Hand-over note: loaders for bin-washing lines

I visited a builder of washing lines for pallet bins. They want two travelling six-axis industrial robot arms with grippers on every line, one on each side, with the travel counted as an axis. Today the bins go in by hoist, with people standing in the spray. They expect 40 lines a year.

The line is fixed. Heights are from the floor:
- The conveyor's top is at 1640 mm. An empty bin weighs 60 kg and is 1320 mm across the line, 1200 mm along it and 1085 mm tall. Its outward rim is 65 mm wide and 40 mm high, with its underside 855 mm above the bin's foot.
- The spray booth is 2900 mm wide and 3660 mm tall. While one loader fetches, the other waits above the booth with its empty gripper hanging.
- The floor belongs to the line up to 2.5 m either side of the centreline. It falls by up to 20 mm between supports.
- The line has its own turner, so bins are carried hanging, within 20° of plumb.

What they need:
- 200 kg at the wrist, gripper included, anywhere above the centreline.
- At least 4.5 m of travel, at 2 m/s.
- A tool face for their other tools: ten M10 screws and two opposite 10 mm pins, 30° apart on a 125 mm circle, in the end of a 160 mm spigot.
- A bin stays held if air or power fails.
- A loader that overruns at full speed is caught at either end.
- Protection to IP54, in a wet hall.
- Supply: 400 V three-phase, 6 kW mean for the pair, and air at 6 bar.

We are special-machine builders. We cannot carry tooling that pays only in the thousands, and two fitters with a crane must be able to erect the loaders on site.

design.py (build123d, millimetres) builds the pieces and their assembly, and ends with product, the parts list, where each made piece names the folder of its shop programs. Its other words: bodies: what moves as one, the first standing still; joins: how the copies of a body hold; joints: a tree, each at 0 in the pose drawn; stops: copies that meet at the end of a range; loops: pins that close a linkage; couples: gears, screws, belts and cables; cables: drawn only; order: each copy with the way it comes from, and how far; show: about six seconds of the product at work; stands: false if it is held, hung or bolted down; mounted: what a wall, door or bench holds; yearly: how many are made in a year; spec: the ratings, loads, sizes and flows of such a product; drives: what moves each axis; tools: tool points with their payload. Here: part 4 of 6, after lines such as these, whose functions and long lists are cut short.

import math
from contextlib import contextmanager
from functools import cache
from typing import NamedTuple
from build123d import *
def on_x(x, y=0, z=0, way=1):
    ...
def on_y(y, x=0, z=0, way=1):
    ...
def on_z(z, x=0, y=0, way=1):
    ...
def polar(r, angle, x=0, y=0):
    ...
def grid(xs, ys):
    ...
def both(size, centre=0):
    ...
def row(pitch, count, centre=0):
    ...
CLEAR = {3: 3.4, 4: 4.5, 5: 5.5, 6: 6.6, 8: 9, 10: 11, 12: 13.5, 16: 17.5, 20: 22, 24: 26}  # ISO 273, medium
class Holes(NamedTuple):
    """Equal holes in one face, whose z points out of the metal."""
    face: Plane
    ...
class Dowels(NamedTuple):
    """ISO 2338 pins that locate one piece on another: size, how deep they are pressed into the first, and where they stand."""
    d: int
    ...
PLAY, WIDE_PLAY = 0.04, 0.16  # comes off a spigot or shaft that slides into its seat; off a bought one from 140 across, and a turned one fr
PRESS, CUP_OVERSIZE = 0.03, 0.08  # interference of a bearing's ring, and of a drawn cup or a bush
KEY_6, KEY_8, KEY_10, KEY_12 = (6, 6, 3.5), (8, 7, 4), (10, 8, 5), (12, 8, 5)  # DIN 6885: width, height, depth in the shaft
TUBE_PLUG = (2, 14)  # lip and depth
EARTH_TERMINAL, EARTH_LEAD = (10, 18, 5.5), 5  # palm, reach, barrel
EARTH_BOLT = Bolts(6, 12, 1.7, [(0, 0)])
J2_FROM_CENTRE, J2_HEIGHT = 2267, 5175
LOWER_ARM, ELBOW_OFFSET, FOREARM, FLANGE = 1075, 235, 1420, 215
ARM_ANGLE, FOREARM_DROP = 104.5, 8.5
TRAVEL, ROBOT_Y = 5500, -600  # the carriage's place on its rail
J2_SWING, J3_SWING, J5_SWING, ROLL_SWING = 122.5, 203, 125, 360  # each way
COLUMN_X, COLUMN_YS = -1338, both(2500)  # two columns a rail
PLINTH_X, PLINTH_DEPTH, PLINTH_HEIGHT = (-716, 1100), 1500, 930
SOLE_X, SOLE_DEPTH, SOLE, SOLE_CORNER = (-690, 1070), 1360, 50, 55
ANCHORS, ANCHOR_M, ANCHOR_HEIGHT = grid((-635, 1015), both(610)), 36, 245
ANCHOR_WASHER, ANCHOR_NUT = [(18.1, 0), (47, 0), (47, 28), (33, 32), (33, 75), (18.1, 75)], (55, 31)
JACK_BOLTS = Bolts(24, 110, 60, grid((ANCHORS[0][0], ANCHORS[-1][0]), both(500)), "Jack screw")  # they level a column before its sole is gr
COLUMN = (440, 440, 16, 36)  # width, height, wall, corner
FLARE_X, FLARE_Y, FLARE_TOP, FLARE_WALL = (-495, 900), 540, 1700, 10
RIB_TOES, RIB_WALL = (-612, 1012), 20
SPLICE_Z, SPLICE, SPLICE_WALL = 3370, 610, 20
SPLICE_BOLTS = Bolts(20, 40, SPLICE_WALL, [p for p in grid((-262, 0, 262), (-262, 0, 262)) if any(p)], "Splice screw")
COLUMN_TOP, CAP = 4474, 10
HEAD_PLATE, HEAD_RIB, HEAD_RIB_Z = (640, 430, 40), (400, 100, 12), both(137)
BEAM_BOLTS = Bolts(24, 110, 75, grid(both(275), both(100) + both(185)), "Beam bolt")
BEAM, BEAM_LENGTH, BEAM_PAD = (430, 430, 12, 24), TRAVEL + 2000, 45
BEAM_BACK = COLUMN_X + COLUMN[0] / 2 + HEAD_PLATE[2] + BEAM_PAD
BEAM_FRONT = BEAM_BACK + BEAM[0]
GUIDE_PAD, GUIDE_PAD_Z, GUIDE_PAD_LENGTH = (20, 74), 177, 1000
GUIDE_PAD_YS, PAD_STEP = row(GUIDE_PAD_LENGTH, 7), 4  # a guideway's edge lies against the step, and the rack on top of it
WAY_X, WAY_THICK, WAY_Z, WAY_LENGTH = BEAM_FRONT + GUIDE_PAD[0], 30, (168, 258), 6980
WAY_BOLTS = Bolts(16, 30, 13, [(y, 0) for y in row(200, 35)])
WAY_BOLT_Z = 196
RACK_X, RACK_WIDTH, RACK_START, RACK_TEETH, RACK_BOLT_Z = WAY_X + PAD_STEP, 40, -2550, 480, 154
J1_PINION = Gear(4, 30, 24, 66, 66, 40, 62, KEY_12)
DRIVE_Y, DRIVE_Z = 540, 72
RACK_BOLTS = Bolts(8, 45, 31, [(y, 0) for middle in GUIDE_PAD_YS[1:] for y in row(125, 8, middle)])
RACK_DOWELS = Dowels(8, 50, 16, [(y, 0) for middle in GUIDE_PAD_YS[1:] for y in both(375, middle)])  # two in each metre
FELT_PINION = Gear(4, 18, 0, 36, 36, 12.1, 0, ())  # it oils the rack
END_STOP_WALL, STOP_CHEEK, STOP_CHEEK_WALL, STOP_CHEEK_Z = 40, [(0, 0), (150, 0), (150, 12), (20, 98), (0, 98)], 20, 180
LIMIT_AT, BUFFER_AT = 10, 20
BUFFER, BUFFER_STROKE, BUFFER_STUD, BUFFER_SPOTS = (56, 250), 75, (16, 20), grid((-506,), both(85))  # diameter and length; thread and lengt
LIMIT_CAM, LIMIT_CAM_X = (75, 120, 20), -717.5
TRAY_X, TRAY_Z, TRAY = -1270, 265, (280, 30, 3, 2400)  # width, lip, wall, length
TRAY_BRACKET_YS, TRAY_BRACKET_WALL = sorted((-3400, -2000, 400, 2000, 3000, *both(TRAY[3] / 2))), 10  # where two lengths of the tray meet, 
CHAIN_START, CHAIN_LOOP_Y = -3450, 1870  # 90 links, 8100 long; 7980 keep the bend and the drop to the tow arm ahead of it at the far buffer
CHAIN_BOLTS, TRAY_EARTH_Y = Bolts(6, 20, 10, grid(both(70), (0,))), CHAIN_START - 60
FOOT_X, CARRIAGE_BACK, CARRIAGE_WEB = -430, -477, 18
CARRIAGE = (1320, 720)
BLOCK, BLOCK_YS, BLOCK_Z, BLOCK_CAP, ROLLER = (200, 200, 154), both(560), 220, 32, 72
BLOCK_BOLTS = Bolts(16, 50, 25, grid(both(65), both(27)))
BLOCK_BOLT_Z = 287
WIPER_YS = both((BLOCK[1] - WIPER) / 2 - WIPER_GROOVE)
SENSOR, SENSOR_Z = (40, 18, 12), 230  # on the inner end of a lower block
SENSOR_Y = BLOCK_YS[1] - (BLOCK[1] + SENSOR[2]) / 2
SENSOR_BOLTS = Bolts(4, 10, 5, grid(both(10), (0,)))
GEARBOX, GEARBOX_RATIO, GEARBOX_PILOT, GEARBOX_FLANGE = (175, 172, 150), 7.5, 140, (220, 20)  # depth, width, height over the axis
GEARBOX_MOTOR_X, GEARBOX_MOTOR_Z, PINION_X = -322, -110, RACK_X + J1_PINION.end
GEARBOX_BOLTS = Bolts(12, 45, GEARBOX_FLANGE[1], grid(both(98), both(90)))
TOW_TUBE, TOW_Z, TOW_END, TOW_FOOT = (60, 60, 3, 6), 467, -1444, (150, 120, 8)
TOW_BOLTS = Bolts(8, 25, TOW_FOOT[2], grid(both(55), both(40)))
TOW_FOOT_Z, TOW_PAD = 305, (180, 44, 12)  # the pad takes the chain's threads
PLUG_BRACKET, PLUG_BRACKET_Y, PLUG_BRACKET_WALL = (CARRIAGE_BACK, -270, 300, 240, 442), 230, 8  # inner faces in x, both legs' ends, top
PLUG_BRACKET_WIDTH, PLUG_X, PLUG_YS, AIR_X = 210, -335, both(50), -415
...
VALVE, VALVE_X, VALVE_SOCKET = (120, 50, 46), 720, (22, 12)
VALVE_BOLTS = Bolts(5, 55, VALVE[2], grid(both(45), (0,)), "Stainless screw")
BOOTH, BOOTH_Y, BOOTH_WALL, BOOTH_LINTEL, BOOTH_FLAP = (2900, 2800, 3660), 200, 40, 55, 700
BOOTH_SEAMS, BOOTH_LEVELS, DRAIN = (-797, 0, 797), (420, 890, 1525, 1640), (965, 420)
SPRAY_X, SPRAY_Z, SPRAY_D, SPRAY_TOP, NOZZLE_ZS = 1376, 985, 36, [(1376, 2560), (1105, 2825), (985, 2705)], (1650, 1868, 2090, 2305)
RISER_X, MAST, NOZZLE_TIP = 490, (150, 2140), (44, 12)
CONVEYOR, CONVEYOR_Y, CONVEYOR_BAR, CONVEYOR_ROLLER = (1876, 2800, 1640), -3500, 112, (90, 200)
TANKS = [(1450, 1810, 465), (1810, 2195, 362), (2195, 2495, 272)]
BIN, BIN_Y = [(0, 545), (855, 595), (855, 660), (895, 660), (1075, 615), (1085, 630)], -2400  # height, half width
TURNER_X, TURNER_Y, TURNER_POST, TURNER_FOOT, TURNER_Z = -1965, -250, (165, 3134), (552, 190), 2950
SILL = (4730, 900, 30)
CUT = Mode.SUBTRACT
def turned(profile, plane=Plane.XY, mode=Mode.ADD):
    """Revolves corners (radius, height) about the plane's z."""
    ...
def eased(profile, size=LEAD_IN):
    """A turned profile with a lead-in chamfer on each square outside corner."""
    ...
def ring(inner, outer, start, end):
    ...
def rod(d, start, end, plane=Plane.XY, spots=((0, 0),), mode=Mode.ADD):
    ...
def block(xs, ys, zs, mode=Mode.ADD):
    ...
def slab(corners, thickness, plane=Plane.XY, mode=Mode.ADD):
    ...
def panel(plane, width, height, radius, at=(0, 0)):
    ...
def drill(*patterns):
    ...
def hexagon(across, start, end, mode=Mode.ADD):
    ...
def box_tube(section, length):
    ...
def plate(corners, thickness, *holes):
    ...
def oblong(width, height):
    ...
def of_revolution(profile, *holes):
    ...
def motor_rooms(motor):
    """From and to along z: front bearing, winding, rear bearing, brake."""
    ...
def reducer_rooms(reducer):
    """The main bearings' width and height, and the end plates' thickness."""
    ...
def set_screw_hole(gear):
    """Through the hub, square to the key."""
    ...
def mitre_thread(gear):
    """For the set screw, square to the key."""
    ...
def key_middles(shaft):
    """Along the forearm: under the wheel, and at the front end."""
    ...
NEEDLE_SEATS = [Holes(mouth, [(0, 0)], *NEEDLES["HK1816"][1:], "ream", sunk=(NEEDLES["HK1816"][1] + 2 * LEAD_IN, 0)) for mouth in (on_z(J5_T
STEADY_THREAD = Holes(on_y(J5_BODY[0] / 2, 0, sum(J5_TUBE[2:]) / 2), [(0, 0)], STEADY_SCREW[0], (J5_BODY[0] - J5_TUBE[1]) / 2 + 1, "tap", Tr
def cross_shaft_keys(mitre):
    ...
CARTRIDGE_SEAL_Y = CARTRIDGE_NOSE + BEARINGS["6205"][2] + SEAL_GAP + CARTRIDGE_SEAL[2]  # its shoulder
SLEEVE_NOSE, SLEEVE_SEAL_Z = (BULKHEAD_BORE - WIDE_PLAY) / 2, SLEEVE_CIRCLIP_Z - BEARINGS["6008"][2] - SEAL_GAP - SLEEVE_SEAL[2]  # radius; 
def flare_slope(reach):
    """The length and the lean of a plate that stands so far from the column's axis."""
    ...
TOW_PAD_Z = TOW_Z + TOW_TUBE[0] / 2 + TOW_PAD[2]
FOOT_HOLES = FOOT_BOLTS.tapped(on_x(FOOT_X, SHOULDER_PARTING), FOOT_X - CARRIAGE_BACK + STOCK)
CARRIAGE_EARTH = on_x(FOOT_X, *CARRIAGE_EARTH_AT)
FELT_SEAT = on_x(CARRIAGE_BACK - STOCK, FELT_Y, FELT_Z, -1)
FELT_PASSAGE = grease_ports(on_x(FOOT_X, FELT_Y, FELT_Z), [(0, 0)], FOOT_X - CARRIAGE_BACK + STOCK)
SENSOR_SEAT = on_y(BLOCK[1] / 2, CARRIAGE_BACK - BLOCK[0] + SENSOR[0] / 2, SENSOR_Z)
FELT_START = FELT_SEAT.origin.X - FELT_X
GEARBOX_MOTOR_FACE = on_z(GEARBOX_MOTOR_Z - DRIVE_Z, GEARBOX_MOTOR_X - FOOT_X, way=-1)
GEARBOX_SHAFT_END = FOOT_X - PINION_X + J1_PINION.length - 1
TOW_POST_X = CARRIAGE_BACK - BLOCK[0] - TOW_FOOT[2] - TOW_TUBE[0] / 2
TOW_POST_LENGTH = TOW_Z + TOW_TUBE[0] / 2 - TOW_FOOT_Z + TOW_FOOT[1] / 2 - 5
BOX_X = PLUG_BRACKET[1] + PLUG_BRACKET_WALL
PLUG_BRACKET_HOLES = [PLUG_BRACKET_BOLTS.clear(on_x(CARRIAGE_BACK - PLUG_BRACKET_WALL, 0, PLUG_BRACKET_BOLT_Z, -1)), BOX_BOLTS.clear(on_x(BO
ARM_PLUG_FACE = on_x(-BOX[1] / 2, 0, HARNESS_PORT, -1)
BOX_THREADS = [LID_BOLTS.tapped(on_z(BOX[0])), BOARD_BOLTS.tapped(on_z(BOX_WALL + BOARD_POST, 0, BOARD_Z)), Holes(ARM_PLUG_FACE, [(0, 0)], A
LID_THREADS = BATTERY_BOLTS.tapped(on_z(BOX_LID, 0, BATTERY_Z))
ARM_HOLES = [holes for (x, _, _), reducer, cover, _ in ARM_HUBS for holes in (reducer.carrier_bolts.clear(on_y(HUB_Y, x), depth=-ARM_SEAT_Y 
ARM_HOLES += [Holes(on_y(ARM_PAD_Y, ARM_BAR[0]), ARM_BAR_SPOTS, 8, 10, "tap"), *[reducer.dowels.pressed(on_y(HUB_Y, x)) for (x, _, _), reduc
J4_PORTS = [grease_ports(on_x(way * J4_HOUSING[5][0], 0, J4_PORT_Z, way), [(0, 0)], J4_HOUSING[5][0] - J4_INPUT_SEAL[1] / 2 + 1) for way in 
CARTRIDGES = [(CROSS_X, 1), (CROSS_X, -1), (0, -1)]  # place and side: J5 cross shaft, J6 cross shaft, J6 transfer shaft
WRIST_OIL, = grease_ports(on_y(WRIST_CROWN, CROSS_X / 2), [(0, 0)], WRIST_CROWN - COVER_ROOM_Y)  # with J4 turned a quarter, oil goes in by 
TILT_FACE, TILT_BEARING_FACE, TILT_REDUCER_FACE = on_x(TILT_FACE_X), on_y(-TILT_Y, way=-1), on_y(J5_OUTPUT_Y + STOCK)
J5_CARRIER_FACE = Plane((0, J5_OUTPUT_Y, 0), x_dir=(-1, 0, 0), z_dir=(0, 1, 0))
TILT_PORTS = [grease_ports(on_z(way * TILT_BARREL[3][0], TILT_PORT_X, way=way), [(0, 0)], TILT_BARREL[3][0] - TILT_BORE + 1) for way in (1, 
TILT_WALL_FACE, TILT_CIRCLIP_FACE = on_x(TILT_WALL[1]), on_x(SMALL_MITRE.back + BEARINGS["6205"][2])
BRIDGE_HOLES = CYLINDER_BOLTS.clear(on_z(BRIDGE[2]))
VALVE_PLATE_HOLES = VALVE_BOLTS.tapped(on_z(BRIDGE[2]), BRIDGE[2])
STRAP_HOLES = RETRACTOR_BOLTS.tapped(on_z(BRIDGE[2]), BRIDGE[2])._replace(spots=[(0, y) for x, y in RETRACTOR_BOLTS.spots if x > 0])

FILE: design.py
def make_bridge_plate():
    return plate(oblong(BRIDGE[1] - BRIDGE[0], FRAME_GAP), BRIDGE[2], BRIDGE_HOLES)


def make_valve_plate():
    return plate(oblong(VALVE[0] + 20, FRAME_GAP), BRIDGE[2], VALVE_PLATE_HOLES)


def make_retractor_strap():
    return plate(oblong(STRAP, FRAME_GAP), BRIDGE[2], STRAP_HOLES)


LUG_HOLE = Holes(on_z(LUG_WALL), [(0, 0)], PIVOT_BUSH[1], LUG_WALL, "ream", True)


def make_pivot_lug():
    """Origin on the finger's pivot. It slopes with the open finger, and stands on its bridge plate."""
    reach, half, eye = LUG
    slope = lambda x, y: tuple(Vector(x, y).rotate(Axis.Z, -FINGER_SPLAY))[:2]
    floor, heel = FRAME_LOW - PIVOT[1], BRIDGE[0] + 10 - PIVOT[0]
    with BuildPart() as lug:
        with BuildSketch():
            Polygon(slope(0, -eye), slope(45, -half), slope(heel + 6, -half), (heel, floor), (slope(reach, -half)[0], floor), slope(reach, half), slope(45, half), slope(0, eye), align=None)
            Circle(eye)
        extrude(amount=LUG_WALL)
        drill(LUG_HOLE)
    return lug.part


def make_flanged_bush(shaft, hole, length, flange, thick):
    """z = 0 under the flange. It is oversize until it is pressed in."""
    bore, outside = (shaft + PLAY) / 2, (hole + CUP_OVERSIZE) / 2
    return of_revolution(eased([(bore, -length), (outside, -length), (outside, 0), (flange / 2, 0), (flange / 2, thick), (bore, thick)], 0.3))


FINGER_TIP = FINGER_TOP - FINGER_LENGTH
FINGER_HOLES = Holes(on_y(FINGER[1] / 2), [(0, 0), (0, ROD_PIN)], PIN, FINGER[1], "ream", True)


def finger_notch(face):
    """It runs out over the finger's top."""
    length, corner = FINGER_NOTCH
    return panel(face, FINGER[1] - 2 * FINGER[2], length + 2 * corner, corner, (0, FINGER_TOP - length / 2 + corner))


def make_finger():
    """Origin on its pivot; x toward the bin. Both ends are open, so that it drains."""
    with BuildPart() as finger:
        with Locations((0, 0, FINGER_TIP)):
            add(box_tube(FINGER, FINGER_LENGTH))
        extrude(finger_notch(on_x(FINGER[0] / 2)), -FINGER[2], mode=CUT)
        drill(FINGER_HOLES)
    return finger.part


PAD_BOLT_Y = PAD_Y - PAD_CHEEK / 2
JAW_BAR_HOLES = [Holes(on_x(way * JAW_BAR[0] / 2, low, JAW_BAR_LENGTH / 2 + y, way), bolts.spots, d, JAW_BAR[2], through=True) for way, d in ((-1, PAD_ACCESS), (1, CLEAR[PAD_BOLTS.m]))
                 for bolts, low, middle in ((PAD_BOLTS, 0, PAD_BOLT_Y), (LEDGE_BOLTS, JAW_BAR_Z - LEDGE_Z, LEDGE_Y)) for y in both(middle)]


def make_jaw_bar():
    with BuildPart() as bar:
        add(box_tube(JAW_BAR, JAW_BAR_LENGTH))
        drill(*JAW_BAR_HOLES)
    return bar.part


def pad_holes(hand):
    """hand: 1, or -1 for the mirrored pad."""
    return PAD_BOLTS.tapped(on_x(JAW_BAR[0], JAW_BAR_Z, -hand * PAD_CHEEK / 2, -1))


def pad_rebate(face):
    """It runs out over the pad's back and top, and its round corner lies under the bar."""
    corner = FINGER_NOTCH[1]
    return panel(face, 2 * JAW_BAR[0], 2 * JAW_BAR[1], corner, (0, JAW_BAR_Z + JAW_BAR[1] / 2 - corner))


def make_jaw_pad(hand=1):
    with BuildPart() as jaw:
        with BuildSketch(Plane.XY.offset(-PAD_WIDTH / 2)) as outline:
            Polygon(*PAD, align=None)
            fillet([v for v in outline.vertices() if v.X == PAD[-2][0]], 3)
            fillet([v for v in outline.vertices() if any(math.dist((v.X, v.Y), corner) < 0.01 for corner in PAD[1:4])], 11)
        extrude(amount=PAD_WIDTH)
        extrude(pad_rebate(on_z(-PAD_WIDTH / 2)), PAD_WIDTH - PAD_CHEEK, mode=CUT)
        drill(pad_holes(1))
        if hand < 0:
            mirror(about=Plane.XY, mode=Mode.REPLACE)
    return jaw.part


LEDGE_HOLES = [LEDGE_BOLTS.tapped(on_z(0, way=-1)), GRIP_BOLTS.tapped(on_z(LEDGE[2]))]


def make_rim_ledge():
    return plate(oblong(*LEDGE[:2]), LEDGE[2], *LEDGE_HOLES)


def make_grip_plate():
    """Its waffle pattern is left out"""
    return plate(oblong(*GRIP_PLATE[:2]), GRIP_PLATE[2], GRIP_BOLTS.clear(on_z(GRIP_PLATE[2]), GRIP_PLATE[2] - GRIP_BOLTS.grip))


def make_finger_pin():
    """ISO 7379"""
    (m, length), (head, height, across), r, span = PIN_THREAD, PIN_HEAD, (PIN - PLAY) / 2, FINGER[1]
    with BuildPart() as pin:
        turned([(0, -span - length), (m / 2, -span - length), (m / 2, -span), (r, -span), (r, 0), (head / 2, 0), (head / 2, height), (0, height)])
        hexagon(across, height / 2, height, CUT)
    return pin.part


def make_pin_nut():
    across, height, flange = PIN_NUT
    with BuildPart() as nut:
        hexagon(across, 0, height)
        rod(flange, 0, 2)
        rod(PIN_THREAD[0], 0, height, mode=CUT)
    return nut.part


CYLINDER_X = (BRIDGE[0] + BRIDGE[1]) / 2
ROD_PIN_AT = polar(ROD_PIN, -90 - FINGER_SPLAY, *PIVOT)
CYLINDER_Z = FRAME_LOW - BRIDGE[2] - CYLINDER[2] / 2
CYLINDER_THREADS = CYLINDER_BOLTS.tapped(on_z(CYLINDER[2] / 2))
PISTON = (20, 92, 40)
ROCKER_ANGLE = 90 + math.degrees(math.asin(CYLINDER_STROKE / 2 / ROCKER_ARM))
ROCKER_PIN_AT = polar(ROCKER_ARM, ROCKER_ANGLE)
LINK_ANGLE = math.degrees(math.asin(ROCKER_PIN_AT[1] / LINK[0]))
CLEVIS_X = polar(-LINK[0], LINK_ANGLE, *ROCKER_PIN_AT)[0]
FORK_GAP = LINK_BUSH[2] + LINK_BUSH[4] + 2 * END_PLAY
ROCKER_PLATE_Z = FORK_GAP / 2 + ROCKER_WALL + END_PLAY + LINK_BUSH[4]  # its inner face, from the links' middle
ROCKER_SPAN = 2 * (ROCKER_PLATE_Z + LINK_BUSH[2])
ROCKER_DOWELS = Dowels(LINK_BUSH[0], 28, ROCKER_WALL, grid(both(ROCKER_ARM), (0,)))


def make_cylinder_barrel():
    """A flat cylinder with four oval pistons in a row; its rod runs through, with the eye at -x and a clevis at +x. The first piston alone is drawn"""
    length, width, height = CYLINDER
    with BuildPart() as barrel:
        extrude(panel(on_x(-length / 2), width, height, 6), length + CYLINDER_TAIL)
        extrude(panel(on_x(-PISTON[0] / 2), PISTON[1] + 0.1, PISTON[2] + 0.1, 19.05), PISTON[0] + CYLINDER_STROKE, mode=CUT)
        rod(20.1, -length / 2, length / 2 + CYLINDER_TAIL, Plane.YZ, mode=CUT)
        drill(CYLINDER_THREADS)
    return barrel.part


def make_cylinder_rod():
    eye, tail, (length, throat, height) = ROD_PIN_AT[0] - CYLINDER_X, CLEVIS_X - CYLINDER_X, CLEVIS
    with BuildPart() as piston:
        extrude(panel(on_x(-PISTON[0] / 2), *PISTON[1:], 19), PISTON[0])
        rod(20, eye + 18, tail - length, Plane.YZ)
        block((tail - length, tail), both(LINK[1] / 2), both(height / 2))
        rod(LINK[1], *both(height / 2), spots=[(tail, 0)])
        block(both(throat, tail), both(LINK[1]), both(FORK_GAP / 2), CUT)
        rod(LINK_BUSH[0], *both(height / 2), spots=[(tail, 0)], mode=CUT)
        extrude(panel(on_y(-ROD_EYE / 2, eye), 40, 44, 12), ROD_EYE)
        with BuildSketch(on_y(-ROD_EYE / 2, eye)):
            SlotCenterToCenter(8, PIN + PLAY, rotation=90)
        extrude(amount=ROD_EYE, mode=CUT)
    return piston.part


LINK_HOLES = Holes(on_z(LINK[2]), grid(both(LINK[0] / 2), (0,)), LINK_BUSH[1], LINK[2], "ream", True)
ROCKER_HOLES = Holes(on_z(ROCKER_WALL), [(0, 0), *ROCKER_DOWELS.spots], ROCKER_DOWELS.d, ROCKER_WALL, "ream", True)
ROCKER_PLATE_HOLE = Holes(on_z(ROCKER_PLATE[1]), [(0, 0)], LINK_BUSH[1], ROCKER_PLATE[1], "ream", True)


def strap(centres, holes):
    with BuildPart() as part:
        with BuildSketch():
            SlotCenterToCenter(centres, LINK[1])
        extrude(amount=holes.depth)
        drill(holes)
    return part.part


def make_finger_link():
    return strap(LINK[0], LINK_HOLES)


def make_rocker_cheek():
    return strap(2 * ROCKER_ARM, ROCKER_HOLES)


def make_rocker_plate():
    return plate(oblong(ROCKER_PLATE[0], FRAME_GAP), ROCKER_PLATE[1], ROCKER_PLATE_HOLE)


def make_link_pin(span):
    """z = 0 under its head; a circlip holds it behind what it spans."""
    (head, height), r, (groove, width) = LINK_PIN_HEAD, (LINK_BUSH[0] - PLAY) / 2, LINK_CIRCLIP.groove
    with BuildPart() as pin:
        turned(eased([(0, -span - LINK_PIN_END), (r, -span - LINK_PIN_END), (r, 0), (head / 2, 0), (head / 2, height), (0, height)]))
        turned(ring(groove / 2, r, -span - width, -span), mode=CUT)
    return pin.part


def make_gripper_valve():
    with BuildPart() as valve:
        extrude(panel(Plane.XY, *VALVE[:2], 4), VALVE[2])
        rod(VALVE_SOCKET[0], 0, VALVE_SOCKET[1], on_x(-VALVE[0] / 2, 0, VALVE[2] / 2, -1))
        drill(VALVE_BOLTS.clear(on_z(VALVE[2])))
    return valve.part


def make_sleeve_retractor():
    """A spring draws the sleeve in through a bell mouth and over pulleys. They are left out"""
    height, r = RETRACTOR[2], SLEEVE / 2 + 1
    with BuildPart() as case:
        extrude(panel(Plane.XY, *RETRACTOR[:2], 8), height)
        turned([(0, height), (r + 14, height), (r + 4, height - 6), (r, height - 16), (0, height - 16)], on_z(0, RETRACTOR_MOUTH), CUT)
        drill(RETRACTOR_BOLTS.clear(on_z(height)))
    return case.part


# ---------------------------------------------------------------- the washing line, in the cell's frame

def make_wash_booth():
    width, depth, height = BOOTH
    ys, inner = (BOOTH_Y, BOOTH_Y + depth), width / 2 - BOOTH_WALL
    with BuildPart() as booth:
        block(both(width / 2), ys, (0, height))
        block(both(inner), (ys[0], ys[1] - BOOTH_WALL), (SILL[2], height - BOOTH_WALL), CUT)
        for x in both(inner - 25):
            block(both(25, x), (ys[0], ys[0] + 60), (0, height - BOOTH_WALL))
        block(both(inner), (ys[0], ys[0] + 60), (height - BOOTH_LINTEL, height - BOOTH_WALL))
        for way in (-1, 1):
            block((way * BOOTH_FLAP, way * width / 2), (ys[0] - 8, ys[0]), (height - 32, height - 20))
            block((way * CONVEYOR[0] / 2, way * inner), (ys[0], ys[0] + 60), BOOTH_LEVELS[2:])
        for x in BOOTH_SEAMS:
            block(both(6, x), (ys[1] - BOOTH_WALL - 12, ys[1]), (BOOTH_LEVELS[1], height - 1))
        for z in BOOTH_LEVELS:
            block(both(inner), (ys[1] - BOOTH_WALL - 12, ys[1]), both(6, z))
        slab([(-inner, DRAIN[0] - 45), (inner, DRAIN[1]), (inner, DRAIN[1] + 45), (-inner, DRAIN[0])], depth - BOOTH_WALL, on_y(ys[1] - BOOTH_WALL, way=-1))
    return booth.part


SPRAY_Y = BOOTH_Y + 900


def make_spray_ring():
    corners = [*SPRAY_TOP[::-1], (SPRAY_X, SPRAY_Z), (-SPRAY_X, SPRAY_Z), *[(-x, z) for x, z in SPRAY_TOP]]
    with BuildPart() as pipes:
        with BuildLine(on_y(SPRAY_Y, way=-1)) as path:
            FilletPolyline(*corners, radius=45)
        with BuildSketch(Plane(path.line @ 0, z_dir=path.line % 0)):
            Circle(SPRAY_D / 2)
        sweep(path=path.line)
        rod(SPRAY_D - 4, SPRAY_Z, SPRAY_TOP[1][1], spots=grid(both(RISER_X), (SPRAY_Y,)))
        rod(MAST[0], SPRAY_Z - 25, MAST[1], spots=[(0, SPRAY_Y)])
        for way in (-1, 1):
            rod(SPRAY_D - 12, SPRAY_X - 200, BOOTH[0] / 2 - BOOTH_WALL, on_x(0, SPRAY_Y, 0, way), grid((0,), [way * z for z in NOZZLE_ZS]))
            rod(NOZZLE_TIP[0], SPRAY_X - 200, SPRAY_X - 200 + NOZZLE_TIP[1], on_x(0, SPRAY_Y, 0, way), grid((0,), [way * z for z in NOZZLE_ZS]))
            (a, b), (x, z) = SPRAY_TOP[1:]
            rod(NOZZLE_TIP[0], -NOZZLE_TIP[1], 1, Plane((way * x, SPRAY_Y, z), z_dir=(way * (x - a), 0, z - b)))
    return pipes.part


def make_roller_conveyor():
    width, length, top = CONVEYOR
    d, pitch = CONVEYOR_ROLLER
    with BuildPart() as conveyor:
        for x in both((width - CONVEYOR_BAR) / 2):
            block(both(CONVEYOR_BAR / 2, x), (CONVEYOR_Y, CONVEYOR_Y + length), (top - CONVEYOR_BAR, top - 4))
            for y in row((length - CONVEYOR_BAR) / 2, 3, CONVEYOR_Y + length / 2):
                block(both(CONVEYOR_BAR / 2, x), both(CONVEYOR_BAR / 2, y), (0, top - CONVEYOR_BAR))
        rod(d, *both(width / 2 - CONVEYOR_BAR), on_x(0, 0, top - d / 2), grid(row(pitch, length // pitch, CONVEYOR_Y + length / 2), (0,)))
    return conveyor.part


def make_pallet_bin():
    with BuildPart() as bin_:
        for (low, below), (high, above) in zip(BIN, BIN[1:]):
            if high > low:
                loft([panel(on_z(z), 2 * half, 2 * half - 120, 60) for z, half in ((low, below), (high, above))], ruled=True)
        loft([panel(on_z(z), 2 * half, 2 * half - 120, 40) for z, half in ((140, BIN[0][1] - 20), (BIN[-1][0], BIN[1][1] - 10))], ruled=True, mode=CUT)
        for x in both(290):
            block(both(150, x), both(700), (0, 110), CUT)
    return bin_.part


def make_water_tanks():
    with BuildPart() as tanks:
        for start, end, height in TANKS:
            block((start, end), (BOOTH_Y + 200, BOOTH_Y + 1400), (0, height))
            block((start + 20, end - 20), (BOOTH_Y + 220, BOOTH_Y + 1380), (20, height), CUT)
    return tanks.part


def make_turner_sill():
    with BuildPart() as sill:
        block(both(SILL[0] / 2), both(SILL[1] / 2), (0, SILL[2]))
    return sill.part


def make_turner_foot():
    with BuildPart() as foot:
        block(both(TURNER_FOOT[0] / 2), both(TURNER_FOOT[0] / 2), (SILL[2], TURNER_FOOT[1]))
    return foot.part


def make_turner_post():
    with BuildPart() as post:
        extrude(panel(on_z(TURNER_FOOT[1]), TURNER_POST[0], TURNER_POST[0], 20), TURNER_POST[1] - TURNER_FOOT[1])
    return post.part


def make_turner_drive():
    with BuildPart() as drive:
        rod(330, TURNER_POST[0] / 2, 140, on_x(0, 0, TURNER_Z))
    return drive.part


def make_turner_head():
    with BuildPart() as head:
        turned([(0, 140), (165, 140), (165, 172), (160, 175), (165, 178), (165, 235), (80, 235), (80, 292), (0, 292)], on_x(0, 0, TURNER_Z))
    return head.part


def make_turner_cylinder():
    with BuildPart() as cylinder:
        block((292, 458), both(260), both(52, TURNER_Z))
        rod(40, TURNER_Z - 70, TURNER_Z, spots=grid((375,), both(220)))
    return cylinder.part


def make_turner_arm():
    with BuildPart() as arm:
        block((307, 700), both(40), (TURNER_Z + 52, TURNER_Z + 137))
    return arm.part


def make_turner_jaw():
    with BuildPart() as jaw:
        block((700, 788), both(70), both(127, TURNER_Z + 95))
    return jaw.part


# ---------------------------------------------------------------- putting it together: each copy is placed at its step of the order

PLACES, BODIES, AXES = {}, {"ground": []}, {}
JOINS, JOINTS, COUPLES, LOOPS, STOPS, DRIVES, TOOLS, CABLES, MOUNTED = [], [], [], [], [], [], [], [], []
ORDER = [[]]
X, Y, Z = Vector(1, 0, 0), Vector(0, 1, 0), Vector(0, 0, 1)
OVER, OIL_PLUGS = Rot(180, 0, 0), ("Taper plug", "Taper plug")  # the covers keep their cast skin, so their plugs seal in the thread


def at(frame, plane):
    return frame * plane.location


def spot(frame, *point):
    return [round(v, 3) for v in (frame * Pos(*point)).position]


def aim(frame, way=Z):
    return [round(v, 6) for v in (frame * Pos(way)).position - frame.position]


def place(piece, body, *places):
    names = []
    for where in places:
        PLACES.setdefault(piece, []).append(where)
        names.append(f"{piece}-{len(PLACES[piece])}")
    BODIES.setdefault(body, []).extend(names)
    return names


def step(names, way=None, travel=0, **more):
    ORDER[-1].append({"put": names, **({"from": way, "travel": travel} if way else {}), **more})


def fit(piece, body, where, way=None, travel=0, **joins):
    """One copy in one step; weld= or press= names what it is joined to."""
    name, = place(piece, body, where)
    step([name], way, travel)
    JOINS.extend([name, other, how] for how, others in joins.items() for other in others)
    return name


@contextmanager
def group(name, way=None, travel=0, **more):
    ORDER.append([])
    yield
    steps = ORDER.pop()
    ORDER[-1].append({"group": name, "steps": steps})
    step(["@" + name], way, travel, **more)


def screw(bolts, body, seat_, singly=False, sunk=0, nuts=0, **path):
    """seat_: where the heads bear. Screws that stand round a neck go in one by one. sunk: how deep the seat lies; nuts: how far under it their lock nuts bear."""
    names = place(f"{bolts.kind} M{bolts.m}x{bolts.length}", body, *[seat_ * Pos(*p) for p in bolts.spots])
    for lot in [[name] for name in names] if singly else [names]:
        step(lot, not path and aim(seat_), bolts.length + sunk + (20 if singly else 2), **path)
    if nuts:
        step(place("Lock nut", body, *[seat_ * Pos(*p, -nuts) * OVER for p in bolts.spots]), aim(seat_, -Z), bolts.length - nuts + 2)


def dowel(dowels, body, face, holder):
    """They are pressed into the face of holder; a diamond pin is relieved toward the face's centre."""
    size, rounds = f"{dowels.d}x{dowels.length}", len(dowels.spots) - dowels.diamonds
    names = place(f"Dowel {size}", body, *[face * Pos(*p, -dowels.sunk) for p in dowels.spots[:rounds]])
    for x, y in dowels.spots[rounds:]:
        names += place(f"Diamond pin {size}", body, face * Pos(x, y, -dowels.sunk) * Rot(0, 0, math.degrees(math.atan2(y, x))))
    step(names, aim(face), dowels.sunk + 4)
    JOINS.extend([name, holder, "press"] for name in names)
    return names


def set_screw(m, length, body, mouth, wall):
    """Its tip bears on what lies behind the wall."""
    fit(f"Set screw M{m}x{length}", body, mouth * Pos(0, 0, length - wall), aim(mouth), max(wall, length) + 4)


def fit_mitre(name, gear, body, frame, *path):
    """path: its moves from its place outward, if it cannot come straight."""
    mitre, = place(name, body, frame)
    step([mitre], path=list(path or [aim(frame, -40 * Z)]))
    set_screw(*gear.set_screw[:2], body, at(frame, mitre_thread(gear).face), (gear.hub - gear.bore) / 2)
    return mitre


def seat_ring(body, face, bore):
    fit(f"O-ring {bore}", body, face * Pos(0, 0, -SEAT_RECESS[1] / 2), aim(face), 10)


def face_ring(body, face, bore):
    fit(f"O-ring {bore}", body, face * Pos(0, 0, -RING_GROOVE[1] / 2), aim(face), 10)


def close_ports(body, inlet, outlet, closers=("Grease nipple", "Outlet plug")):
    for name, port in zip(closers, (inlet, outlet)):
        fit(name, body, port, aim(port), 12)


def fit_clip(name, clip, body, face):
    step(place(f"{name} band", body, face) + place(f"{name} liner", body, face), aim(face), 20)
    screw(clip.bolt, body, face * Pos(0, 0, clip.bolt.grip))


def fit_plugs(piece, body, tube, *ends):
    for end in ends:
        fit(piece, body, end, aim(end), TUBE_PLUG[1] + 5, press=[tube])


def end_screw(body, end, washer="End washer"):
    fit(washer, body, end, aim(end), 10)
    screw(END_BOLT, body, end * Pos(0, 0, END_WASHER[1]))


def key(size, body, shaft, frame, d, middle):
    return fit(f"Key {size[0]}x{size[1]}", body, frame * Pos(d / 2 - size[2], 0, middle), aim(frame, X), 8, press=[shaft])


def bearing(code, housing, shaft, where, way, seat_=None, travel=40):
    """Returns the inner ring. The outer one is pressed into seat_, or else slides in."""
    outer, inner = place(f"Bearing {code} outer ring", housing, where) + place(f"Bearing {code} inner ring", shaft, where)
    step([outer, inner], way, travel)
    if seat_:
        JOINS.append([outer, seat_, "press"])
    return inner


def hinge(name, on, moves, frame, swing=None, **more):
    AXES[name] = Vector(aim(frame))
    JOINTS.append({"name": name, "type": "hinge", "on": on, "moves": moves, "at": spot(frame, 0, 0, 0), "axis": aim(frame), **({"range": list(swing)} if swing else {}), **more})


def meshed(other, other_teeth, where, teeth):
    """where, turned so that its gear has a gap for the other's tooth. Mitre gears stand on their common apex."""
    along = Vector(aim(other)).dot(Vector(aim(where)))
    bearing_to = lambda a, b: math.degrees(math.atan2(*tuple((a.inverse() * b * Pos(0, 0, 1)).position)[1::-1]))
    phase = bearing_to(other, where) * other_teeth / 360
    return where * Rot(0, 0, bearing_to(where, other) - (0.5 + (phase if along < -0.5 else -phase)) * 360 / teeth)


def mesh(follows, gear, drive, other, sense=1):
    """gear and other: (copy, place, teeth)"""
    a, b = Vector(aim(gear[1])), Vector(aim(other[1]))
    ratio = sense * other[2] / gear[2] * (1 if a.dot(b) < -0.5 else -1) * round(AXES[follows].dot(a) * AXES[drive].dot(b))
    COUPLES.append({"follows": follows, "drive": drive, "ratio": ratio, "between": [gear[0], other[0]]})

def motor(name, sizes, body, rotor_body, frame, rotor, cage_body=None):
    """Returns its stator and its rotor."""
    front, _, rear, _ = motor_rooms(sizes)
    fixed = [place(f"{name} {part}", body, frame)[0] for part in ("stator", "frame", "brake", "encoder")]
    moving = place(f"{name} rotor", rotor_body, rotor)
    step(fixed + moving + place(f"{name} bearing", cage_body or body, frame * Pos(0, 0, front[0]), frame * Pos(0, 0, rear[0])), aim(frame), sizes.reach + 10)
    screw(sizes.bolts, body, frame * Pos(0, 0, sizes.bolts.grip))
    return [fixed[0], moving[0]]


def reducer(axis, sizes, case, carrier, gear, way, travel, more=()):
    """case, carrier and gear: (body, place). Returns the input gear and the carrier."""
    width, _, plate_ = reducer_rooms(sizes)
    moving = place(f"{axis} input gear", *gear) + place(f"{axis} reducer carrier", *carrier)
    discs = place(f"{axis} reducer disc", carrier[0], carrier[1] * Pos(0, 0, plate_ + 0.05), carrier[1] * Pos(0, 0, sizes.length / 2 + 0.5))
    rings = place(f"{axis} main bearing", case[0], case[1] * Pos(0, 0, plate_ - width), case[1] * Pos(0, 0, sizes.length - plate_))
    step(place(f"{axis} reducer case", *case) + moving + discs + rings + list(more), way, travel)
    return moving


def geared(follows, drive, sizes, between):
    COUPLES.append({"follows": follows, "drive": drive, "ratio": sizes.ratio, "between": between, "unit": True})


def cable(d, *points, finish="black rubber"):
    """points: (body, frame, place, direction)"""
    CABLES.append({"d": d, "finish": finish, "through": [[body, spot(frame, *p), aim(frame, Vector(way).normalized())] for body, frame, p, way in points]})


def earth(body, face, *way, sheet=0):
    """A lead to a screw of its own, on a spot that is masked from paint. sheet: a wall too thin to tap."""
    _, reach_, barrel = EARTH_TERMINAL
    fit("Earth terminal", body, face, aim(face), 10)
    screw(EARTH_BOLT, body, face * Pos(0, 0, EARTH_BOLT.grip), nuts=sheet and sheet + EARTH_BOLT.grip)
    cable(EARTH_LEAD, *[(body, *point) for point in (*way, (face, (reach_, 0, barrel / 2 + 0.1), -X))], finish="#5a9c2c plastic")


def fit_column(name, frame):
    up, half = aim(frame), COLUMN[0] / 2
    MOUNTED.append(fit("Plinth", "ground", frame, up, 100))
    with group(f"{name} foot", up, 300):
        sole = fit("Sole plate", "ground", frame)
        tube = fit("Lower column", "ground", frame * Pos(0, 0, SOLE), up, 50, weld=[sole])
        fit("Lower splice flange", "ground", frame * Pos(0, 0, SPLICE_Z - SPLICE_WALL), up, 50, weld=[tube])
        lean = flare_slope(FLARE_Y)[1]
        for side, shift in ((-1, 0), (1, -FLARE_WALL)):
            fit("Flare face", "ground", frame * Pos(0, side * FLARE_Y, SOLE) * Rot(90 + side * lean, 0, 0) * Pos(0, 0, shift), aim(frame, side * Y), 50, weld=[sole, tube])
        for side, which in enumerate(("outer", "inner")):
            out = frame * Rot(0, 0, 180 * side - 90)
            skin = fit(f"Flare side {which}", "ground", out * Pos(0, -abs(FLARE_X[side]), SOLE) * Rot(90 - flare_slope(FLARE_X[side])[1], 0, 0), aim(out, -Y), 50, weld=[sole, tube])
            fit(f"Flare rib {which}", "ground", at(out * Rot(0, 0, -90), on_y(RIB_WALL / 2, 0, SOLE, -1)), aim(out, -Y), 50, weld=[sole, skin])
    screw(JACK_BOLTS, "ground", frame * Pos(0, 0, JACK_BOLTS.length))  # the grout under the sole is left out
    washer = ANCHOR_WASHER[-1][1]
    for piece, z in (("Anchor washer", 0), ("Anchor nut", washer), ("Anchor nut", washer + ANCHOR_NUT[1])):
        step(place(piece, "ground", *[frame * Pos(x, y, SOLE + z) for x, y in ANCHORS]), up, ANCHOR_HEIGHT)
    with group(f"{name} head", up, 50):
        flange = fit("Upper splice flange", "ground", frame * Pos(0, 0, SPLICE_Z))
        tube = fit("Upper column", "ground", frame * Pos(0, 0, SPLICE_Z + SPLICE_WALL), up, 50, weld=[flange])
        fit("Column cap", "ground", frame * Pos(0, 0, COLUMN_TOP), up, 50, weld=[tube])
        level = J2_HEIGHT - PLINTH_HEIGHT
        head = fit("Head plate", "ground", at(frame, on_x(half, 0, level)), aim(frame, X), 50, weld=[tube])
        for side, z in grid((-1, 1), HEAD_RIB_Z):
            fit("Head rib", "ground", at(frame, Plane((half, side * half, level + z), x_dir=-X, z_dir=-side * Z).offset(-HEAD_RIB[2] / 2)), aim(frame, side * Y), 120, weld=[tube, head])
    screw(SPLICE_BOLTS, "ground", frame * Pos(0, 0, SPLICE_Z + SPLICE_WALL), singly=True)


def fit_rail(tag, rail):
    """Returns the rack and a buffer of each end."""
    for k, y in enumerate(COLUMN_YS):
        fit_column(f"{tag} column {k + 1}", rail * Pos(COLUMN_X, y, PLINTH_HEIGHT - J2_HEIGHT))
    front, back, middle, halves, pads = aim(rail, X), aim(rail, -X), BEAM_BACK + BEAM[0] / 2, {}, {}
    with group(f"{tag} beam", front, 700):
        for side in (-1, 1):
            halves[side] = fit("Beam half", "ground", at(rail, on_y(0, middle, 0, side)), aim(rail, side * Y), 50, weld=list(halves.values()))
        for side in (-1, 1):
            fit("Beam cap", "ground", at(rail, on_y(side * BEAM_LENGTH / 2, middle, 0, side)) * Rot(0, 0, 90 + 90 * side), aim(rail, side * Y), 50, weld=[halves[side]])
            fit("Beam pad", "ground", at(rail, on_x(BEAM_BACK, side * COLUMN_YS[1], 0, -1)), back, 50, weld=[halves[side]])
            cam = SENSOR_Y + side * (TRAVEL / 2 + LIMIT_AT + LIMIT_CAM[1] / 2)
            fit("Limit cam", "ground", at(rail, on_z(-BEAM[1] / 2, LIMIT_CAM_X, cam, -1)), aim(rail, -Z), 50, weld=[halves[side]])
        for y, up in grid(GUIDE_PAD_YS, (-1, 1)):
            where = at(rail, on_x(BEAM_FRONT, y, up * GUIDE_PAD_Z)) * Rot(0, 0, 90 - 90 * up)
            pads[y, up] = fit("Guide pad A" if up > 0 and y > RACK_START else "Guide pad B", "ground", where, front, 50, weld=[half for side, half in halves.items() if side * y >= 0])
        brackets = {y: fit("Tray bracket", "ground", at(rail, on_y(y + TRAY_BRACKET_WALL / 2, way=-1)), back, 50, weld=[halves[1 if y > 0 else -1]]) for y in TRAY_BRACKET_YS}
        for middle in row(TRAY[3], 3):
            fit("Chain tray", "ground", rail * Pos(TRAY_X, middle, TRAY_Z), aim(rail), 50, weld=[b for y, b in brackets.items() if abs(y - middle) <= TRAY[3] / 2])
        end = (TRAVEL + CARRIAGE[0]) / 2 + BUFFER_AT + BUFFER[1]
        for side in (-1, 1):
            stop = fit("End stop", "ground", at(rail, on_y(side * (end + END_STOP_WALL), way=-side)), front, 50, weld=[halves[side]])
            for z in both(STOP_CHEEK_Z):
                cheek = Plane((BEAM_FRONT, side * end, z), x_dir=-side * Y, z_dir=side * Z).offset(-STOP_CHEEK_WALL / 2)
                fit("Stop cheek", "ground", at(rail, cheek), front, 120, weld=[halves[side], stop])
        buffers = [fit("Buffer", "ground", at(rail, on_y(side * end, x, z, -side)), aim(rail, -side * Y), 25) for x, z in BUFFER_SPOTS for side in (-1, 1)][:2]
        # The guideways and the rack come in butted lengths, here one piece each
        for up in (-1, 1):
            where = at(rail, on_x(WAY_X, 0, up * WAY_BOLT_Z)) * Rot(0, 0, 90 - 90 * up)
            fit("Guideway", "ground", where, front, 60)
            screw(WAY_BOLTS, "ground", where * Pos(0, 0, WAY_BOLTS.grip))
        where = at(rail, on_x(RACK_X, 0, RACK_BOLT_Z))
        for middle in GUIDE_PAD_YS[1:]:
            dowel(RACK_DOWELS._replace(spots=[p for p in RACK_DOWELS.spots if abs(p[0] - middle) < GUIDE_PAD_LENGTH / 2]), "ground", where, pads[middle, 1])
        rack = fit("Rack", "ground", where, front, 60)
        screw(RACK_BOLTS, "ground", where * Pos(0, 0, RACK_BOLTS.grip))
    for y in COLUMN_YS:
        screw(BEAM_BOLTS, "ground", at(rail, on_x(BEAM_BACK - BEAM_PAD - BEAM_BOLTS.grip, y, 0, -1)))
    floor = rail * Pos(TRAY_X, 0, TRAY_Z + TRAY[2])
    fit("Chain lying run", "ground", floor, aim(rail), 100)
    screw(CHAIN_BOLTS, "ground", floor * Pos(0, CHAIN_START + 40, CHAIN_BOLTS.grip), nuts=CHAIN_BOLTS.grip + TRAY[2])
    earth("ground", floor * Pos(0, TRAY_EARTH_Y, 0) * Rot(0, 0, 180), (floor, (-170, CHAIN_START, 66), -Y), (floor, (-125, TRAY_EARTH_Y, 50), (1, 0, -0.6)), sheet=TRAY[2])
    return rack, buffers


def fit_carriage(tag, base, rack, buffers):
    body, front, up = f"{tag} carriage", aim(base, X), aim(base)
    axle = at(base, Plane(FELT_SEAT.origin, x_dir=Z, z_dir=-X))
    with group(f"{tag} saddle", front, 300):
        carriage = fit("Carriage", body, base)
        _, felt = unit = place("Felt pinion axle", body, axle) + place("Felt pinion", f"{tag} felt pinion", axle * Pos(0, 0, FELT_START))
        step(unit, aim(axle), 15)
        fit("Grease nipple", body, at(base, FELT_PASSAGE[0].face), front, 12)
        dowel(FOOT_DOWELS, body, at(base, FOOT_HOLES.face), carriage)
    for y, side in grid(BLOCK_YS, (-1, 1)):
        block_ = base * Pos(0, y, 0) * Rot(90 - 90 * side, 0, 0)
        step(place("Roller block", body, block_) + place("Way wiper", body, *[block_ * Pos(0, end, 0) for end in WIPER_YS]), aim(base, side * Z), 100)
        screw(BLOCK_BOLTS, body, at(base, on_x(CARRIAGE_BACK + BLOCK_BOLTS.grip, y, side * BLOCK_BOLT_Z)))
    sensor = at(base * Pos(0, BLOCK_YS[1], 0) * OVER, SENSOR_SEAT)
    fit("Limit sensor", body, sensor, aim(sensor), 20)
    screw(SENSOR_BOLTS, body, sensor * Pos(0, 0, SENSOR_BOLTS.grip), sunk=SENSOR[2])

    case = base * Pos(FOOT_X, DRIVE_Y, DRIVE_Z)
    shaft, flange = at(case, Plane((0, 0, 0), x_dir=Z, z_dir=-X)), at(case, GEARBOX_MOTOR_FACE)
    with group(f"{tag} J1 drive", front, 300):
        unit = place("J1 gearbox input", f"{tag} J1 rotor", flange) + place("J1 gearbox output", f"{tag} J1 pinion", shaft)
        step(place("J1 gearbox case", body, case) + unit)
        pinion = fit("J1 pinion", f"{tag} J1 pinion", shaft * Pos(0, 0, FOOT_X - PINION_X), aim(shaft), 80)
        end_screw(f"{tag} J1 pinion", shaft * Pos(0, 0, GEARBOX_SHAFT_END + 1), "Pinion washer")
        drive = motor("J1 motor", J1_MOTOR, body, f"{tag} J1 rotor", flange, flange)
    screw(GEARBOX_BOLTS, body, at(case, on_x(GEARBOX_FLANGE[1])))

    y, foot = BLOCK_YS[0], at(base, on_x(CARRIAGE_BACK - BLOCK[0], BLOCK_YS[0], TOW_FOOT_Z, -1))
    with group(f"{tag} tow arm", up, 300):
        plate_ = fit("Tow foot", body, foot)
        post = fit("Tow post", body, base * Pos(TOW_POST_X, y, TOW_Z + TOW_TUBE[0] / 2 - TOW_POST_LENGTH), aim(foot), 30, weld=[plate_])
        arm = fit("Tow arm", body, at(base, on_x(TOW_END, y, TOW_Z)), aim(foot), 30, weld=[post])
        top = TOW_Z + TOW_TUBE[0] / 2
        fit("Tow pad", body, base * Pos(TRAY_X, y, top), up, 30, weld=[arm])
        fit_plugs("Tow tube plug", body, post, at(base, on_z(top, TOW_POST_X, y)), at(base, on_z(top - TOW_POST_LENGTH, TOW_POST_X, y, -1)))
        fit_plugs("Tow tube plug", body, arm, at(base, on_x(TOW_END, y, TOW_Z, -1)))
    screw(TOW_BOLTS, body, foot * Pos(0, 0, TOW_FOOT[2]))
    fit("Chain moving run", body, base * Pos(TRAY_X, 0, TRAY_Z + TRAY[2]), up, 100)
    screw(CHAIN_BOLTS, body, base * Pos(TRAY_X, y, TOW_PAD_Z + CHAIN_BOLTS.grip))

    ends = both(TRAVEL / 2 + BUFFER_AT, -ROBOT_Y)
    JOINTS.append({"name": f"{tag} J1", "type": "slide", "on": "ground", "moves": body, "at": spot(base, WAY_X + WAY_THICK / 2, 0, 0), "axis": aim(base, Y), "range": list(ends)})
    STOPS.extend({"joint": f"{tag} J1", "at": end, "between": [carriage, buffer]} for end, buffer in zip(ends, buffers))
    hinge(f"{tag} J1 pinion", body, f"{tag} J1 pinion", shaft * Pos(0, 0, 30))
    hinge(f"{tag} J1 rotor", body, f"{tag} J1 rotor", flange)
    hinge(f"{tag} felt pinion", body, f"{tag} felt pinion", axle * Pos(0, 0, FELT_START + FELT_PINION.length / 2))
    for name, wheel, gear in (("J1 pinion", pinion, J1_PINION), ("felt pinion", felt, FELT_PINION)):
        COUPLES.append({"follows": f"{tag} {name}", "drive": f"{tag} J1", "ratio": -math.degrees(1 / gear.r), "between": [wheel, rack]})
    COUPLES.append({"follows": f"{tag} J1 rotor", "drive": f"{tag} J1 pinion", "ratio": GEARBOX_RATIO, "between": unit, "unit": True})
    DRIVES.append({"joint": f"{tag} J1", "by": drive, "rated": 3350, "peak": 9000, "speed": 2500, "brake": True})


def fit_junction(tag, base):
    body, front, up = f"{tag} carriage", aim(base, X), aim(base)
    bracket = base * Pos(0, PLUG_BRACKET_Y, 0)
    box = at(bracket, on_x(BOX_X, 0, BOX_Z))
    with group(f"{tag} junction", up, 300):
        fit("Plug bracket", body, bracket)
        for name, x, y in (*[("Harness plug", PLUG_X, y) for y in PLUG_YS], ("Air union", AIR_X, 0)):
            fit(name, body, bracket * Pos(x, y, PLUG_BRACKET[4]), aim(base, -Z), 30)
            fit(f"{name} nut", body, bracket * Pos(x, y, PLUG_BRACKET[4]), up, 30)
        fit("Junction box", body, box, front, 50)
        screw(BOX_BOLTS, body, box * Pos(0, 0, BOX_WALL), nuts=BOX_WALL + PLUG_BRACKET_WALL)
        fit("Arm plug", body, at(box, ARM_PLUG_FACE), aim(base, -Y), 20)
        fit("Battery board", body, at(box, BOX_THREADS[1].face), front, BOX[0])
        screw(BOARD_BOLTS, body, at(box, BOX_THREADS[1].face.offset(BOARD_BOLTS.grip)))
        lid = box * Pos(0, 0, BOX[0])
        fit("Box lid", body, lid, front, 20)
        screw(LID_BOLTS, body, lid * Pos(0, 0, BOX_LID))
        fit("Battery case", body, at(lid, LID_THREADS.face), front, 20)
        screw(BATTERY_BOLTS, body, at(lid, LID_THREADS.face.offset(BATTERY_BOLTS.grip)))
    screw(PLUG_BRACKET_BOLTS, body, at(bracket, PLUG_BRACKET_HOLES[0].face))
    x, z, _ = FLOOR_PORTS[-1]
    earth(body, at(base, CARRIAGE_EARTH) * Rot(0, 0, 90), (box, (x, TERMINALS[1][0], z), -Y), (box, (x, -BOX[2] / 2 - GLAND_NOSE, z), -Y),
          (base, (-200, 310, 165), (-1, 1, 0)), (base, (-330, 385, 235), (-1, 0.5, 0.6)), (base, (-400, 435, 272), (-1, 0.5, 0)))

def fit_wrist(tag, fore, wrist, tilt):
    """Returns the J4 input gear with its carrier, and the frames and copies of both inner shafts."""
    elbow, body, tilting, flange = (f"{tag} {link}" for link in ("elbow", "wrist", "tilt", "flange"))
    ahead, behind = aim(fore, X), aim(fore, -X)
    teeth = WRIST_WHEEL.teeth
    j5_input, j5_cross, j5_mitre, j6_input, transfer, j6_cross, j6_mitre = wrist_shaft_frames(wrist, tilt)
    j5_tube, j6_shaft = (mitre * Pos(0, 0, FOREARM + CROSS_X) * OVER for mitre in (j5_mitre, j6_mitre))

    housing = fit("Wrist housing", body, wrist)
    with group(f"{tag} inner shafts", behind, 420):
        sleeve = fit("Input sleeve", body, at(fore, on_x(J4_OUTPUT_X)))
        fit(f"O-ring {BULKHEAD_O_RING}", body, at(wrist, on_x(BULKHEAD_RING_X)), ahead, 35)
        fit("Sleeve seal", body, at(fore, on_x(J4_OUTPUT_X + SLEEVE_SEAL_Z)), ahead, 45, press=[sleeve])
        inner = bearing("6008", body, f"{tag} J5 tube", at(fore, on_x(J4_OUTPUT_X + SLEEVE_CIRCLIP_Z, way=-1)), ahead)
        fit("Circlip 68", body, at(fore, on_x(J4_OUTPUT_X + SLEEVE_CIRCLIP_Z)), ahead, 20, snap=[sleeve])
        with group(f"{tag} J5 tube", behind, 340):
            tube = fit("J5 tube", f"{tag} J5 tube", j5_tube)
            fit("Steady bush", f"{tag} J5 tube", j5_tube * Pos(0, 0, STEADY_THREAD.face.origin.Z - STEADY_BUSH[2] / 2), behind, 740)
            set_screw(*STEADY_SCREW, f"{tag} J5 tube", at(j5_tube, STEADY_THREAD.face), (J5_BODY[0] - STEADY_BUSH[1]) / 2)
            for mouth, *_ in NEEDLE_SEATS:
                fit("Needle bearing HK1816", f"{tag} J5 tube", at(j5_tube, mouth) * OVER, aim(at(j5_tube, mouth)), 20, press=[tube])
            fit("Seal track", f"{tag} J5 tube", j5_tube * Pos(0, 0, J5_BODY[2]), ahead, 65, press=[tube])
        JOINS.append([inner, tube, "press"])
        key(KEY_8, f"{tag} J5 tube", tube, j5_tube, J5_TUBE[0], key_middles(J5_TUBE)[1])
        tube_mitre = fit_mitre("Tube mitre gear", TUBE_MITRE, f"{tag} J5 tube", j5_mitre)
        with group(f"{tag} J6 shaft", ahead, 1500):
            shaft = fit("J6 shaft", f"{tag} J6 shaft", j6_shaft)
            key(KEY_6, f"{tag} J6 shaft", shaft, j6_shaft, J6_SHAFT[0], key_middles(J6_SHAFT)[1])
            shaft_mitre = fit_mitre("Small mitre gear", SMALL_MITRE, f"{tag} J6 shaft", j6_mitre)
            fit("J6 thrust washer", f"{tag} J6 shaft", j6_mitre * Pos(0, 0, SMALL_MITRE.back), behind, 1500)
    output = at(fore, on_x(J4_OUTPUT_X, way=-1))
    j4 = reducer("J4", J4_REDUCER, (elbow, output), (body, output), (f"{tag} J4 tube", output), behind, 1150)
    screw(J4_REDUCER.carrier_bolts, body, output * Pos(0, 0, J4_REDUCER.length - 11))
    with group(f"{tag} J4 housing", behind, 1100):
        neck = at(fore, on_x(FOREARM_END))
        shell = fit("J4 housing", elbow, neck)
        fit("J4 input seal", elbow, neck * Pos(0, 0, J4_HOUSING[-1][1]), ahead, 45, press=[shell])
        close_ports(elbow, *[at(neck, port[0].face) for port in J4_PORTS], ("Grease nipple", "Taper plug"))
    screw(J4_REDUCER.case_bolts, elbow, at(fore, on_x(FOREARM_END + J4_HOUSING_LENGTH - J4_REDUCER.case_bolts.grip, way=-1)))

    out, output = aim(tilt, X), at(tilt, on_x(J6_OUTPUT_X, way=-1))
    with group(tilting, ahead, 300):
        cast = fit("Tilting body", tilting, tilt)
        inner = bearing("6205", tilting, f"{tag} J6 input", at(tilt, on_x(SMALL_MITRE.back)), out, travel=TILT_FACE_X)
        fit("Circlip 52", tilting, at(tilt, TILT_CIRCLIP_FACE), out, TILT_FACE_X, snap=[cast])
        seat_ring(tilting, at(tilt, TILT_FACE), 2 * J6_REDUCER.case[2][0])
        with group(f"{tag} J6 reducer", out, 200):
            cage = place("J6 input bearing", f"{tag} J6 input cage", output)
            j6 = reducer("J6", J6_REDUCER, (tilting, output), (flange, output), (f"{tag} J6 input", j6_input * Pos(0, 0, J6_OUTPUT_X) * OVER), None, 0, cage)
        JOINS.append([inner, j6[0], "press"])
        screw(J6_REDUCER.case_bolts, tilting, at(tilt, on_x(TILT_FACE_X + J6_REDUCER.case_bolts.grip)))
        input_mitre = fit_mitre("Small mitre gear", SMALL_MITRE, f"{tag} J6 input", j6_input, aim(tilt, -24 * X), aim(tilt, -150 * Y))
        bearing("6818", tilting, body, at(tilt, on_y(J5_SEAL[2] - TILT_Y)), aim(tilt, -Y), cast)
        fit("J5 shaft seal", tilting, at(tilt, on_y(-TILT_Y)), aim(tilt, -Y), 15, press=[cast])
        with group(flange, out, 20):
            tool = fit("Tool flange", flange, at(tilt, on_x(J6_OUTPUT_X)))
            dowel(J6_REDUCER.dowels, flange, output, tool)
            dowel(TOOL_DOWELS, flange, at(tilt, on_x(FLANGE)), tool)
            face_ring(flange, output, TOOL_O_RING)
        screw(J6_REDUCER.carrier_bolts, flange, at(tilt, on_x(J6_OUTPUT_X + J6_REDUCER.carrier_bolts.grip)))
        for port in TILT_PORTS:
            fit("Taper plug", tilting, at(tilt, port[0].face), aim(at(tilt, port[0].face)), 12)
    seat_ring(body, at(wrist, on_y(POCKET_Y)), 2 * J5_REDUCER.case[0][0])
    j5 = reducer("J5", J5_REDUCER, (body, at(wrist, on_y(J5_OUTPUT_Y))), (tilting, at(tilt, J5_CARRIER_FACE)), (f"{tag} J5 input", at(wrist, on_y(J5_OUTPUT_Y))), aim(wrist, Y), 120)
    screw(J5_REDUCER.case_bolts, body, at(wrist, on_y(POCKET_Y + J5_REDUCER.case_bolts.grip)))
    screw(J5_REDUCER.carrier_bolts, tilting, at(tilt, J5_CARRIER_FACE.offset(J5_REDUCER.carrier_bolts.grip)))

    mitres, wheels, width = {}, {}, BEARINGS["6205"][2]
    seat_ring(body, at(wrist, on_y(-POCKET_Y, way=-1)), CARTRIDGE_PILOT)
    for name, frame, (x, side), mitre in zip(("J5 cross", "J6 cross", "J6 transfer"), (j5_cross, j6_cross, transfer), CARTRIDGES, (BIG_MITRE, SMALL_MITRE, SMALL_MITRE)):
        turning, fixed, size = f"{tag} {name}", at(wrist, on_y(0, x, way=side)), "Big" if mitre is BIG_MITRE else "Small"
        with group(turning, aim(fixed), 160):
            cartridge = fit("Bearing cartridge", body, fixed)
            rings = [bearing("6205", body, turning, fixed * Pos(0, 0, WHEEL_Y - width), aim(fixed))]
            if frame is transfer:
                fit("Cartridge seal", body, fixed * Pos(0, 0, CARTRIDGE_SEAL_Y - CARTRIDGE_SEAL[2]), aim(fixed, -Z), 35, press=[cartridge])
            fit("Bearing spacer", turning, fixed * Pos(0, 0, CARTRIDGE_NOSE + width), aim(fixed, -Z), 60)
            rings.append(bearing("6205", body, turning, fixed * Pos(0, 0, CARTRIDGE_NOSE), aim(fixed, -Z)))
            spindle = fit("Short cross shaft" if mitre is BIG_MITRE else "Long cross shaft", turning, frame, aim(fixed, -Z), 100, press=rings)
            for size_, d, middle in cross_shaft_keys(mitre):
                key(size_, turning, spindle, frame, d, middle)
            mitres[name] = fit_mitre(f"{size} mitre gear", mitre, turning, frame), frame, mitre.teeth
        screw(CARTRIDGE_BOLTS, body, fixed * Pos(0, 0, POCKET_Y + CARTRIDGE_FLANGE[1]))
        hinge(turning, body, turning, frame * Pos(0, 0, 110))
    for name, frame in (("J5 input", j5_input), ("J5 cross", j5_cross), ("J6 cross", j6_cross), ("J6 transfer", transfer)):
        wheels[name] = fit("Wrist wheel", f"{tag} {name}", frame * Pos(0, 0, WHEEL_Y), aim(frame), 30), frame, teeth
        end_screw(f"{tag} {name}", frame * Pos(0, 0, WHEEL_Y + WRIST_WHEEL.length))
    for side in (wrist, wrist * OVER):
        fit("Wrist gasket", body, at(side, on_y(SEAM_Y + (GASKET - GASKET_SHEET) / 2)), aim(side, Y), 30)
        fit("Wrist cover", body, side, aim(side, Y), 40)
        screw(WRIST_COVER_BOLTS, body, at(side, on_y(SEAM_Y + WRIST_COVER_BOLTS.grip)))
    close_ports(body, at(wrist, WRIST_OIL.face), at(wrist * OVER, WRIST_OIL.face), OIL_PLUGS)

    tilted = 90 - FOREARM_DROP
    hinge(f"{tag} J4", elbow, body, at(fore, on_x(J4_OUTPUT_X - 40)), both(ROLL_SWING))
    hinge(f"{tag} J5", body, tilting, at(wrist, on_y(0)), both(J5_SWING, -tilted))
    hinge(f"{tag} J6", tilting, flange, at(tilt, on_x(TILT_FACE_X)), both(ROLL_SWING))
    hinge(f"{tag} J5 input", body, f"{tag} J5 input", j5_input * Pos(0, 0, 100))
    hinge(f"{tag} J5 tube", body, f"{tag} J5 tube", j5_tube * Pos(0, 0, J5_TUBE[3] - 34))
    hinge(f"{tag} J6 shaft", body, f"{tag} J6 shaft", j6_shaft * Pos(0, 0, J5_TUBE[3] - 8))
    # Tilting J5 rolls the J6 input gear round the transfer gear. That share of its turn is a hinge of its own, taken at its bearing's cage
    hinge(f"{tag} J6 input drag", tilting, f"{tag} J6 input cage", j6_input * Pos(0, 0, 115))
    hinge(f"{tag} J6 input", f"{tag} J6 input cage", f"{tag} J6 input", j6_input * Pos(0, 0, 115))
    geared(f"{tag} J5 input", f"{tag} J5", J5_REDUCER, j5)
    mesh(f"{tag} J5 cross", wheels["J5 cross"], f"{tag} J5 input", wheels["J5 input"])
    mesh(f"{tag} J5 tube", (tube_mitre, j5_mitre, BIG_MITRE.teeth), f"{tag} J5 cross", mitres["J5 cross"])
    geared(f"{tag} J6 input", f"{tag} J6", J6_REDUCER, j6)
    last = (input_mitre, j6_input, SMALL_MITRE.teeth)
    mesh(f"{tag} J6 input drag", last, f"{tag} J5", mitres["J6 transfer"], -1)
    mesh(f"{tag} J6 transfer", mitres["J6 transfer"], f"{tag} J6 input", last)
    mesh(f"{tag} J6 cross", wheels["J6 cross"], f"{tag} J6 transfer", wheels["J6 transfer"])
    mesh(f"{tag} J6 shaft", (shaft_mitre, j6_mitre, SMALL_MITRE.teeth), f"{tag} J6 cross", mitres["J6 cross"])
    TOOLS.append({"on": tool, "at": spot(tilt, FLANGE, 0, 0), "payload_kg": 200})
    return j4, (j5_tube, tube), (j6_shaft, shaft)


def wrist_shaft_frames(wrist, tilt):
    """Each wrist shaft's frame, turned so that all the gears are in mesh."""
    teeth, apex = WRIST_WHEEL.teeth, at(wrist, on_x(CROSS_X, way=-1))
    j5_input = at(wrist, on_y(0))
    j5_cross = meshed(j5_input, teeth, at(wrist, on_y(0, CROSS_X)), teeth)
    j5_mitre = meshed(j5_cross, BIG_MITRE.teeth, apex, BIG_MITRE.teeth)
    j6_input = at(tilt, on_x(0)) * Rot(0, 0, 90)  # its set screw looks out by the bearing's seat on J5
    transfer = meshed(j6_input, SMALL_MITRE.teeth, at(wrist, on_y(0, way=-1)), SMALL_MITRE.teeth)
    j6_cross = meshed(transfer, teeth, at(wrist, on_y(0, CROSS_X, way=-1)), teeth)
    j6_mitre = meshed(j6_cross, SMALL_MITRE.teeth, apex, SMALL_MITRE.teeth)
    return j5_input, j5_cross, j5_mitre, j6_input, transfer, j6_cross, j6_mitre


def fit_wheel(name, gear, body, frame):
    wheel = fit(name, body, frame, aim(frame), 60)
    set_screw(6, 10, body, at(frame, set_screw_hole(gear).face), (gear.hub - gear.bore) / 2)
    return wheel, frame, gear.teeth
